Subject: Needle roller bearing for a loose gear, car gearbox

We need a needle roller bearing to carry a helical speed gear that runs loose on its shaft until the synchroniser locks it. We'll fit 300,000 a year.

The shaft seat is 21.8 mm, k5, ground but too soft to roll on. Its shoulder has a corner radius of 0.2 mm at most. The synchroniser hub is clamped against the shoulder through your bearing with 30 kN, and must end up 33.25 mm from it. The gear's bore is 31.86 mm, G6, hardened and ground, and you may use it as you like. The bore is 33 mm long with 1 mm chamfers. Shoulder and hub are flat out to that diameter.

Unselected, the gear turns at up to 8,000 rpm relative to the shaft under little load. Selected, it stands still on the shaft for hours, vibrates, and presses on it with up to 5 kN radially. That must not dent the rolling surfaces (ISO 76 limit, 4,000 MPa), nor wear marks into them at the roller spacing.

The gear must never bind. Its radial play, measured across the diameter, may reach 0.07 mm, and that play may let it tilt by no more than 0.2 degrees, or the shift gets noisy. The bearing may weigh 85 g at most. It lives in splashed gear oil at a lasting 120 °C; the housing does the sealing.

Our fitters handle the parts any way up, so no rollers may drop out before assembly.

A rolling-bearing maker will build it. It can't lap or sort rollers itself, and it normally holds moulded sizes to ±0.1 mm.

# The design

## What the gearbox leaves us

The radial room is (31.86 − 21.8) / 2 = 5.03 mm. There are two duties. Running free means speed with little load. Locked means 5 kN with no rolling, when the danger is dents and fretting.

The gear's bore is hard and ground, so it can be the outer raceway. The shaft is soft, so we must bring the inner one. That sleeve also carries the 30 kN clamp and sets the 33.25 mm.

## Dividing 5 mm of radius

| Option | Sized here | Verdict |
|---|---|---|
| Outer ring, 2 mm wall, with 2.5 mm needles | Leaves 0.53 mm for the inner ring | No room |
| Needles without a cage | Nothing holds them before assembly | Fails handling |
| 2.0 mm needles, caged | 21 a row; count × diameter = 42 | About a tenth less static capacity |
| 3.0 mm needles, caged | 16 a row; 48 | No real gain, and the ring thins to 2.03 mm |
| **2.5 mm needles, caged, on an inner ring** | 19 a row; 47.5 | Chosen |

The counts assume the same bar thickness between needles, 1.9 mm, and one 45° gap, explained below.

## Two rows, to hold the gear upright

Tilt is play divided by the length of the contact. One row of 11.8 mm needles at mid-width has 10.8 mm of straight contact. At 0.056 mm of play it would let the gear tilt 0.30°, which fails.

One row of very long needles would hold the gear, but the cage's bars would span 27.4 mm. With a middle rim they span 12.0 mm. Under the same load per millimetre, the long bar bends (27.4 / 12.0)⁴ = 27 times as much.

So there are two rows with centres 15.4 mm apart. Their straight contact runs over 26.2 mm from end to end. Toward the 45° gap, where the play is greatest at 0.058 mm, the tilt is about 0.13°.

## Play: the ring grows when it is fitted

The needles are 2.5 mm, so the fitted raceway should be 26.86 mm. Pressing on and clamping swell it by up to about 0.019 mm, so it is ground to 26.84 mm, 0/−0.009.

- Tightest: 31.869 − 31.840 − 0.019 = 0.010 mm, with gear and shaft equally warm.
- Loosest: 31.885 − 31.827 − 0.002 = 0.056 mm. Toward the 45° gap the nearest needles stand 22.5° aside, so there it is 0.028 + 0.028 / cos 22.5° = 0.058 mm.

This needs every needle from the group 0/−0.002. Needles down to −0.010 would add 0.016 mm and reach 0.072 mm, over the limit.

## A cage that can creep

If needles stay in one place under a locked, vibrating gear, they mark the raceways. A closed cage holds its size. A slit one can open and close slightly, and we expect that to keep it creeping round. The price is a 45° gap between needles at the slit; elsewhere they stand 17.5° apart.

- **Guiding.** The cage is 31.56 mm outside, 0.15 mm a side from the gear's bore. Its own bore is 27.36 mm, 0.25 mm from the raceway. The gear therefore guides it before it can touch the ring.
- **Closing.** The slit is 1.5 mm wide. The cage would grip the fitted ring after closing by π × 0.5 = 1.57 mm, so at nominal size the slit shuts first; the usual ±0.1 mm of moulding can upset that. A bore 0.1 mm small grips at 1.26 mm, so the slit must be narrowed to 1.15 mm.
- **Opening.** The slit is stepped, with a 22 mm wide tongue between two tabs, which keep the two ends in line along the axis. They lap by 1.2 mm. Opened onto the gear's bore, the cage loses π × 0.3 = 0.94 mm of that and keeps 0.26 mm at nominal size. Moulded 0.1 mm small, it loses 1.26 mm and the tabs come free, so the lap must grow to 1.5 mm.

With the gear held, the cage turns at 26.86 / (26.86 + 31.86) = 0.457 of shaft speed, or 3,660 rpm at most.

## Keeping needles in, both ways

Each pocket is 2.6 × 12.0 mm, which gives 0.1 mm of side play and 0.2 mm of end play. Toward the bore, full-length lips narrow it to 2.3 mm. Outside, a pair of noses 1 mm long narrows it to 2.4 mm. A needle snaps in past the noses and then floats 0.25 mm each way.

The usual ±0.1 mm won't do here: a 2.5 mm mouth lets the needle out. The mouth is held to ±0.02 mm, so the smallest needle is still 0.078 mm wider than the widest mouth.

## Load on the worst needle

The mean is 5,000 / 38 = 132 N. Beside the slit's gap, at the largest play, we estimate 11.6 times that, or 1,526 N. Over 10.8 mm that is 141 N/mm. On the ring, with a combined radius of 1.14 mm and a contact modulus of 113 GPa, the pressure is √(141 × 113,000 / (π × 1.14)) ≈ 2,110 MPa. The gear's hollow bore fits the needle more closely and sees less.

## Materials and processes

| Piece | Material | Process |
|---|---|---|
| Inner ring | Bearing steel 100Cr6 | Turned from annealed seamless tube, hardened, ground, superfinished |
| Cage | PA6-GF30 | Injection moulded with radial slides, then conditioned in moisture |
| Needle, 38 | Bearing steel 100Cr6 | Bought: ISO 3096, 2.5 × 11.8, G2, 0/−0.002, edges R0.5, lapped, end-relieved |

**Inner ring.** It is a plain tube with a 2.52 mm wall. Without a shoulder it can pass through a centreless grinder, and the even wall helps it stay round in the quench. Each end has an outside cone 0.5 mm deep and 1.4 mm long, which lifts the needles onto the raceway.

**Cage.** A steel cage of this shape, about 3.1 cm³, would weigh 24 g and bring the bearing to 91 g. In PA6-GF30 it weighs about 4 g. At 300,000 a year, a mould with 19 pocket slides and one for the slit is justified. The mould shapes the cage in four ways:

- The bore widens by 0.75° a side toward both ends, for draft.
- The noses are short, so that the cage can shift endwise off the steel that forms them before that steel draws outward.
- Reliefs 0.1 mm deep along the bars sink the seams between the pocket slides.
- The gate sits in a notch 0.4 mm deep in one end face, nearly opposite the slit, so the two flows round the ring end at the slit.

**Needles.** The maker can't lap or sort them, so all 11.4 million a year are bought.

## Order of assembly

1. Condition the cage, so that it is tough.
2. Snap the needles in from outside, both rows.
3. Slide the ring into the filled cage, either end first.
4. In the gearbox, press the ring on, slide the gear over the needles, and clamp the hub.

## Check against the brief

| Target | Verdict |
|---|---|
| Seat 21.8 k5, gear bore 31.86 G6, hub at 33.25 mm | Met on the diameters, and the ring's 0.3 mm chamfer clears the shoulder's 0.2 mm radius; the clamp shortens the ring by about 0.025 mm, so it must be ground to 33.275 mm, within limits agreed with the buyer |
| 30 kN clamp | Met: 30,000 / 130 mm² = 230 MPa at the ring's end face, against 490 MPa for even plain S235 steel (VDI 2230) |
| No dents at 5 kN | To be tested: 2,110 MPa against 4,000, on an estimated load share and without edge load under tilt; both to be worked out before release |
| No marks at the roller spacing | To be tested; rests on the cage's creep |
| Never binds, play up to 0.07 mm | Met with gear and shaft equally warm: 0.010 to 0.058 mm; a shaft 26 K hotter than the gear uses up the 0.010 mm, so the real difference must be measured, and the raceway ground smaller if need be |
| Tilt from play up to 0.2° | Met: about 0.13° |
| 8,000 rpm | To be tested |
| 85 g | Met: specified at 74 g; the sizes add up to about 71 g |
| 120 °C in gear oil | Open: bearing makers allow glass-filled PA66 cages only about 110 °C in gear oils with EP additives, and PA6 is no better; the cage needs a more heat-proof plastic, such as PEEK, unless ageing in the buyer's oil clears it |
| No rollers drop out | To be tested: the sizes keep every needle in, if the mould holds its mouths to ±0.02 mm |

These weak spots stay open:

- The ±0.02 mm mouth is five times tighter than the maker's normal moulding and needs a trial shot.
- The bar beside the tongue strains by an estimated 1.1% as a needle snaps in, close to the 1.2% it springs back from; shallower noses would lower it.
- The slit's gap loads the needles beside it far above the mean.
- The filled cage keeps its needles, but nothing holds the ring in it until the bearing is fitted. Fitters must expect it to slide out, and the buyer must say if that will do.

design.py (build123d, millimetres) builds the pieces and their assembly, and ends with product, the parts list, where each made piece names the folder of its shop programs. Its other words: bodies: what moves as one, the first standing still; joints: a tree, each at 0 in the pose drawn; lifted: off the floor for this move; couples: gears, screws, belts and cables; order: each copy with the way it comes from, and how far; show: about six seconds of the product at work; comes_out: pulls right out; planet: wheels on a carrier; part_of: the larger machine; yearly: how many are made in a year; spec: the ratings, loads, sizes and flows of such a product.

FILE: design.py
"""Double-row needle cage with inner ring, for a loose gear in a car gearbox."""
from math import radians, sqrt, tan

from build123d import *


# Faces that meet the gearbox
BORE = 21.8  # on the shaft's k5 seat
BORE_LIMITS = (-0.010, 0)  # ISO 492, normal class
ENVELOPE = 31.86  # over the needles: runs in the gear's G6 bore
WIDTH = 33.25  # clamped between the shaft's shoulder and the synchroniser hub

# Needle: ISO 3096, 2.5 x 11.8 with flat ends, grade G2; all are from the group 0/-0.002, which sets the clearance
NEEDLE_D = 2.5  # lapped, and relieved by a few microns toward the ends; drawn straight
NEEDLE_L = 11.8
NEEDLE_EDGE = 0.5

# Inner ring
FITTED_RACE_D = ENVELOPE - 2 * NEEDLE_D  # on the shaft
SEAT_GROWTH = 0.02  # of the raceway, when the ring is pressed on and clamped
RACE_D = FITTED_RACE_D - SEAT_GROWTH  # one plain raceway
RACE_LIMITS = (-0.009, 0)  # h5
BORE_CHAMFER = 0.3
LEAD_IN_L = 1.4  # a cone at each end lifts the needles onto the raceway
LEAD_IN = 0.5

# Cage: the gear's bore guides it on its outside, before it can touch the raceway or hang on the needles
GUIDE_PLAY = 0.15  # a side
FLOAT = GUIDE_PLAY + 0.1  # a side: in its bore, and of each needle inward and outward
CAGE_D = ENVELOPE - 2 * GUIDE_PLAY  # moulded at its running size, not sprung open
CAGE_BORE = FITTED_RACE_D + 2 * FLOAT  # at mid-width, where it is narrowest
CAGE_W = 30.2
CAGE_EDGE = 0.2
DRAFT = 0.75  # in the bore, toward both ends
RIM = 1.4
POCKETS = 19  # in a row
POCKET_STEP = 17.5
POCKET_L = NEEDLE_L + 0.2
POCKET_W = NEEDLE_D + 0.1  # open at this width outside, except at the noses
INNER_MOUTH = NEEDLE_D - 0.2  # between full-length lips, which keep the needle level and out of the bore
LIP_RAMP = 30
OUTER_MOUTH = NEEDLE_D - 0.1  # between two noses, which the needle snaps past
OUTER_MOUTH_LIMITS = (-0.02, 0.02)  # as demoulded, in every pocket
NOSE_L = 1.0  # short, so that they slip endwise off the steel that forms them and the bars can bow
NOSE_RAMP, NOSE_LAND = 20, 0.1
CORNER = 0.3  # in the pockets and the slit
RELIEF_R = 2.0  # shallow relief along each bar, which sinks the mould's seam
RELIEF_DEPTH = 0.1
GATE_W, GATE_DEPTH, GATE_SLOPE = 2.2, 0.4, 60  # a notch sinks the gate under the thrust face
SLIT = 1.5  # it shuts just before the cage would grip the raceway
TAB_LAP = 1.2  # the tabs still lap the tongue when spin has opened the cage onto the gear's bore
TAB_W = 3.6
TAB_TAPER = 0.8
TAB_PLAY = 0.5  # between each tab and the tongue
SLIT_HEADING = -62

PITCH_R = (FITTED_RACE_D + NEEDLE_D) / 2
ROWS = (RIM + POCKET_L / 2, CAGE_W - RIM - POCKET_L / 2)
FIRST_POCKET = 180 - POCKET_STEP * (POCKETS - 1) / 2  # from the slit
POCKET_ANGLES = [FIRST_POCKET + i * POCKET_STEP for i in range(POCKETS)]
BAR_ANGLES = [angle + POCKET_STEP / 2 for angle in POCKET_ANGLES[:-1]]
GATE_ANGLE = BAR_ANGLES[POCKETS // 2]  # opposite the slit, so that both flows end there


def make_inner_ring():
    with BuildPart() as ring:
        with BuildSketch():
            Circle(RACE_D / 2)
            Circle(BORE / 2, mode=Mode.SUBTRACT)
        extrude(amount=WIDTH)
        chamfer(ring.edges().filter_by(GeomType.CIRCLE).group_by(SortBy.RADIUS)[0], BORE_CHAMFER)
        raceway = ring.faces().filter_by(GeomType.CYLINDER).sort_by(SortBy.AREA)[-1]
        chamfer(raceway.edges().filter_by(GeomType.CIRCLE), LEAD_IN_L, LEAD_IN, reference=raceway)
    return ring.part


def make_needle():
    with BuildPart() as needle:
        Cylinder(NEEDLE_D / 2, NEEDLE_L)
        fillet(needle.edges().filter_by(GeomType.CIRCLE), NEEDLE_EDGE)
    return needle.part


def cage_bore():
    """The room inside the cage, which widens toward both ends."""
    with BuildPart() as bore:
        with BuildSketch(Plane.XY.offset(CAGE_W / 2)):
            Circle(CAGE_BORE / 2)
        extrude(amount=CAGE_W / 2, both=True, taper=-DRAFT)
    return bore.part


def reach(mouth):
    """How far from the pitch circle a mouth lies that stops the needle at the end of its float."""
    return FLOAT + sqrt(NEEDLE_D**2 - mouth**2) / 2


def cage_pocket():
    """The room for one needle, on +x: its walls close in toward the bore, and carry a pair of noses outside."""
    lip, nose = (POCKET_W - INNER_MOUTH) / 2, (POCKET_W - OUTER_MOUTH) / 2
    lip_run, nose_run = lip / tan(radians(LIP_RAMP)), nose / tan(radians(NOSE_RAMP))
    lip_at, nose_at = -reach(INNER_MOUTH), reach(OUTER_MOUTH)
    with BuildPart() as pocket:
        for x, width in ((-NEEDLE_D, INNER_MOUTH), (lip_at, INNER_MOUTH),
                         (lip_at + lip_run, POCKET_W), (NEEDLE_D, POCKET_W)):
            with BuildSketch(Plane.YZ.offset(PITCH_R + x)):
                RectangleRounded(width, POCKET_L, CORNER)
        loft(ruled=True)
        with BuildSketch():
            with Locations((PITCH_R + nose_at + NOSE_LAND / 2, nose / 2 - POCKET_W / 2)):
                Trapezoid(NOSE_LAND + 2 * nose_run, nose, NOSE_RAMP)
            mirror(about=Plane.XZ)
        extrude(amount=NOSE_L / 2, both=True, mode=Mode.SUBTRACT)
    return pocket.part


def make_cage():
    """The slit lies on +x."""
    bore, pocket = cage_bore(), cage_pocket()
    with BuildPart() as cage:
        with BuildSketch():
            Circle(CAGE_D / 2)
        extrude(amount=CAGE_W)
        fillet(cage.edges().filter_by(GeomType.CIRCLE), CAGE_EDGE)
        add(bore, mode=Mode.SUBTRACT)
        # Two rows of pockets, in line
        with Locations([Pos(Z=z) * Rot(Z=angle) for z in ROWS for angle in POCKET_ANGLES]):
            add(pocket, mode=Mode.SUBTRACT)
        # Reliefs, from rim to rim
        with BuildSketch(Plane.XY.offset(RIM)):
            with Locations([Rot(Z=angle) * Pos(X=CAGE_D / 2 - RELIEF_DEPTH + RELIEF_R) for angle in BAR_ANGLES]):
                Circle(RELIEF_R)
        extrude(amount=CAGE_W - 2 * RIM, mode=Mode.SUBTRACT)
        # Notch for the gate, across the lower end face
        with BuildSketch(Plane.YZ.rotated((0, 0, GATE_ANGLE))):
            Trapezoid(GATE_W, GATE_DEPTH, GATE_SLOPE, align=(Align.CENTER, Align.MIN))
        extrude(amount=CAGE_D, mode=Mode.SUBTRACT)
        # Stepped slit: a tongue on one end, between two tapered tabs on the other
        half = CAGE_W / 2
        tab, tongue = half - TAB_W, half - TAB_W - TAB_PLAY
        tip, root = TAB_LAP / 2, TAB_LAP / 2 + SLIT
        with BuildSketch(Plane.YZ.shift_origin((0, 0, half))) as slit:
            Polygon((tip, 0), (root, 0), (root, tab), (-tip, tab), (-tip, half - TAB_TAPER), (root, half),
                    (-root, half), (-root, tongue), (tip, tongue), align=None)
            steps = slit.vertices().filter_by_position(Axis.Y, tongue - CORNER, tab + CORNER).sort_by(Axis.X)
            fillet([steps[0], steps[-1]], CORNER)  # the roots of tongue and tab
            mirror(about=Plane.XZ)
        extrude(amount=CAGE_D, mode=Mode.SUBTRACT)
    return cage.part


NEEDLE_PLACES = [Rot(Z=SLIT_HEADING + angle) * Pos(PITCH_R, 0, z) for z in ROWS for angle in POCKET_ANGLES]

if __name__ == "__main__":
    inner_ring, cage, needle = make_inner_ring(), make_cage(), make_needle()
    assembly = Compound(children=[
        Location((0, 0, 0)) * inner_ring,  # Inner ring-1
        Location((0, 0, 0), (0, 0, SLIT_HEADING)) * cage,  # Cage-1
        *[place * needle for place in NEEDLE_PLACES],  # Needle
    ])

NEEDLES = {f"Needle-{i}": place.position for i, place in enumerate(NEEDLE_PLACES, 1)}
INWARD = {name: [-at.X / PITCH_R, -at.Y / PITCH_R, 0] for name, at in NEEDLES.items()}
OUTWARD = {name: [at.X / PITCH_R, at.Y / PITCH_R, 0] for name, at in NEEDLES.items()}
UP = [0, 0, 1]
GEAR_LOAD = 5000  # radial, in newtons
PEAK_SHARE = 11.6  # of the mean: beside the slit's wide gap, at the largest fitted clearance
NEEDLE_LOAD = round(PEAK_SHARE * GEAR_LOAD / len(NEEDLES))  # on the most loaded needle of each row

product = {
    "name": "Double-row needle cage with inner ring",
    "yearly": 300000,
    "part_of": "car gearbox",
    "pieces": {
        "Inner ring": {"folder": "inner_ring", "material": "bearing steel 100Cr6", "finish": "steel"},
        "Cage": {"folder": "cage", "material": "PA6-GF30", "finish": "#5a3c1c plastic"},
        "Needle": {"bought": f"needle roller ISO 3096 {NEEDLE_D} x {NEEDLE_L} G2 0/-0.002, edges R{NEEDLE_EDGE}, lapped, end-relieved",
                   "material": "bearing steel 100Cr6", "finish": "steel", "grams": 0.45},
    },
    # Seen from the shaft: in the gearbox the ring turns with it
    "bodies": {"ring": ["Inner ring-1"], "cage": ["Cage-1"], **{name.lower(): [name] for name in NEEDLES}},
    "joints": [
        # Until the gearbox locates it, the filled cage slides off either end of the ring
        {"name": "orbit", "type": "turn-slide", "on": "ring", "moves": "cage", "at": [0, 0, CAGE_W / 2], "axis": UP,
         "range": {"slide": [-CAGE_W, WIDTH]}, "comes_out": True, "lifted": True},
        # Each needle is snapped into its pocket and floats there
        *[{"name": f"{name.lower()} spin", "type": "hinge", "on": "cage", "moves": name.lower(), "at": list(at), "axis": UP}
          for name, at in NEEDLES.items()],
    ],
    # The gear's bore spins the needles and presses them on the ring, where they roll and take the cage round.
    "couples": [
        {"follows": "orbit.turn", "drive": "needle-1 spin", "between": ["Inner ring-1", "Needle-1"],
         "ratio": NEEDLE_D / RACE_D, "friction": True, "planet": True},
        *[{"follows": f"{name.lower()} spin", "drive": "needle-1 spin", "between": [name, "Inner ring-1"],
           "ratio": 1, "friction": True, "planet": True} for name in list(NEEDLES)[1:]],
    ],
    "order": [
        {"group": "filled cage", "steps": [
            {"put": ["Cage-1"]},
            # The needles snap in from outside, past the noses, once the cage has taken up moisture and is tough
            *[{"put": [name], "from": OUTWARD[name], "travel": 2 * NEEDLE_D} for name in NEEDLES],
        ]},
        {"put": ["@filled cage"]},
        {"put": ["Inner ring-1"], "from": UP, "travel": WIDTH},
    ],
    "show": [{"move": {"needle-1 spin": 360 * RACE_D / NEEDLE_D}, "seconds": 6, "steady": True}],
    "spec": {"size": [ENVELOPE, ENVELOPE, WIDTH], "grams": 74,
             "loads": [{"on": name, "newtons": NEEDLE_LOAD, "way": INWARD[name]} for name in list(NEEDLES)[::POCKETS]]},
}
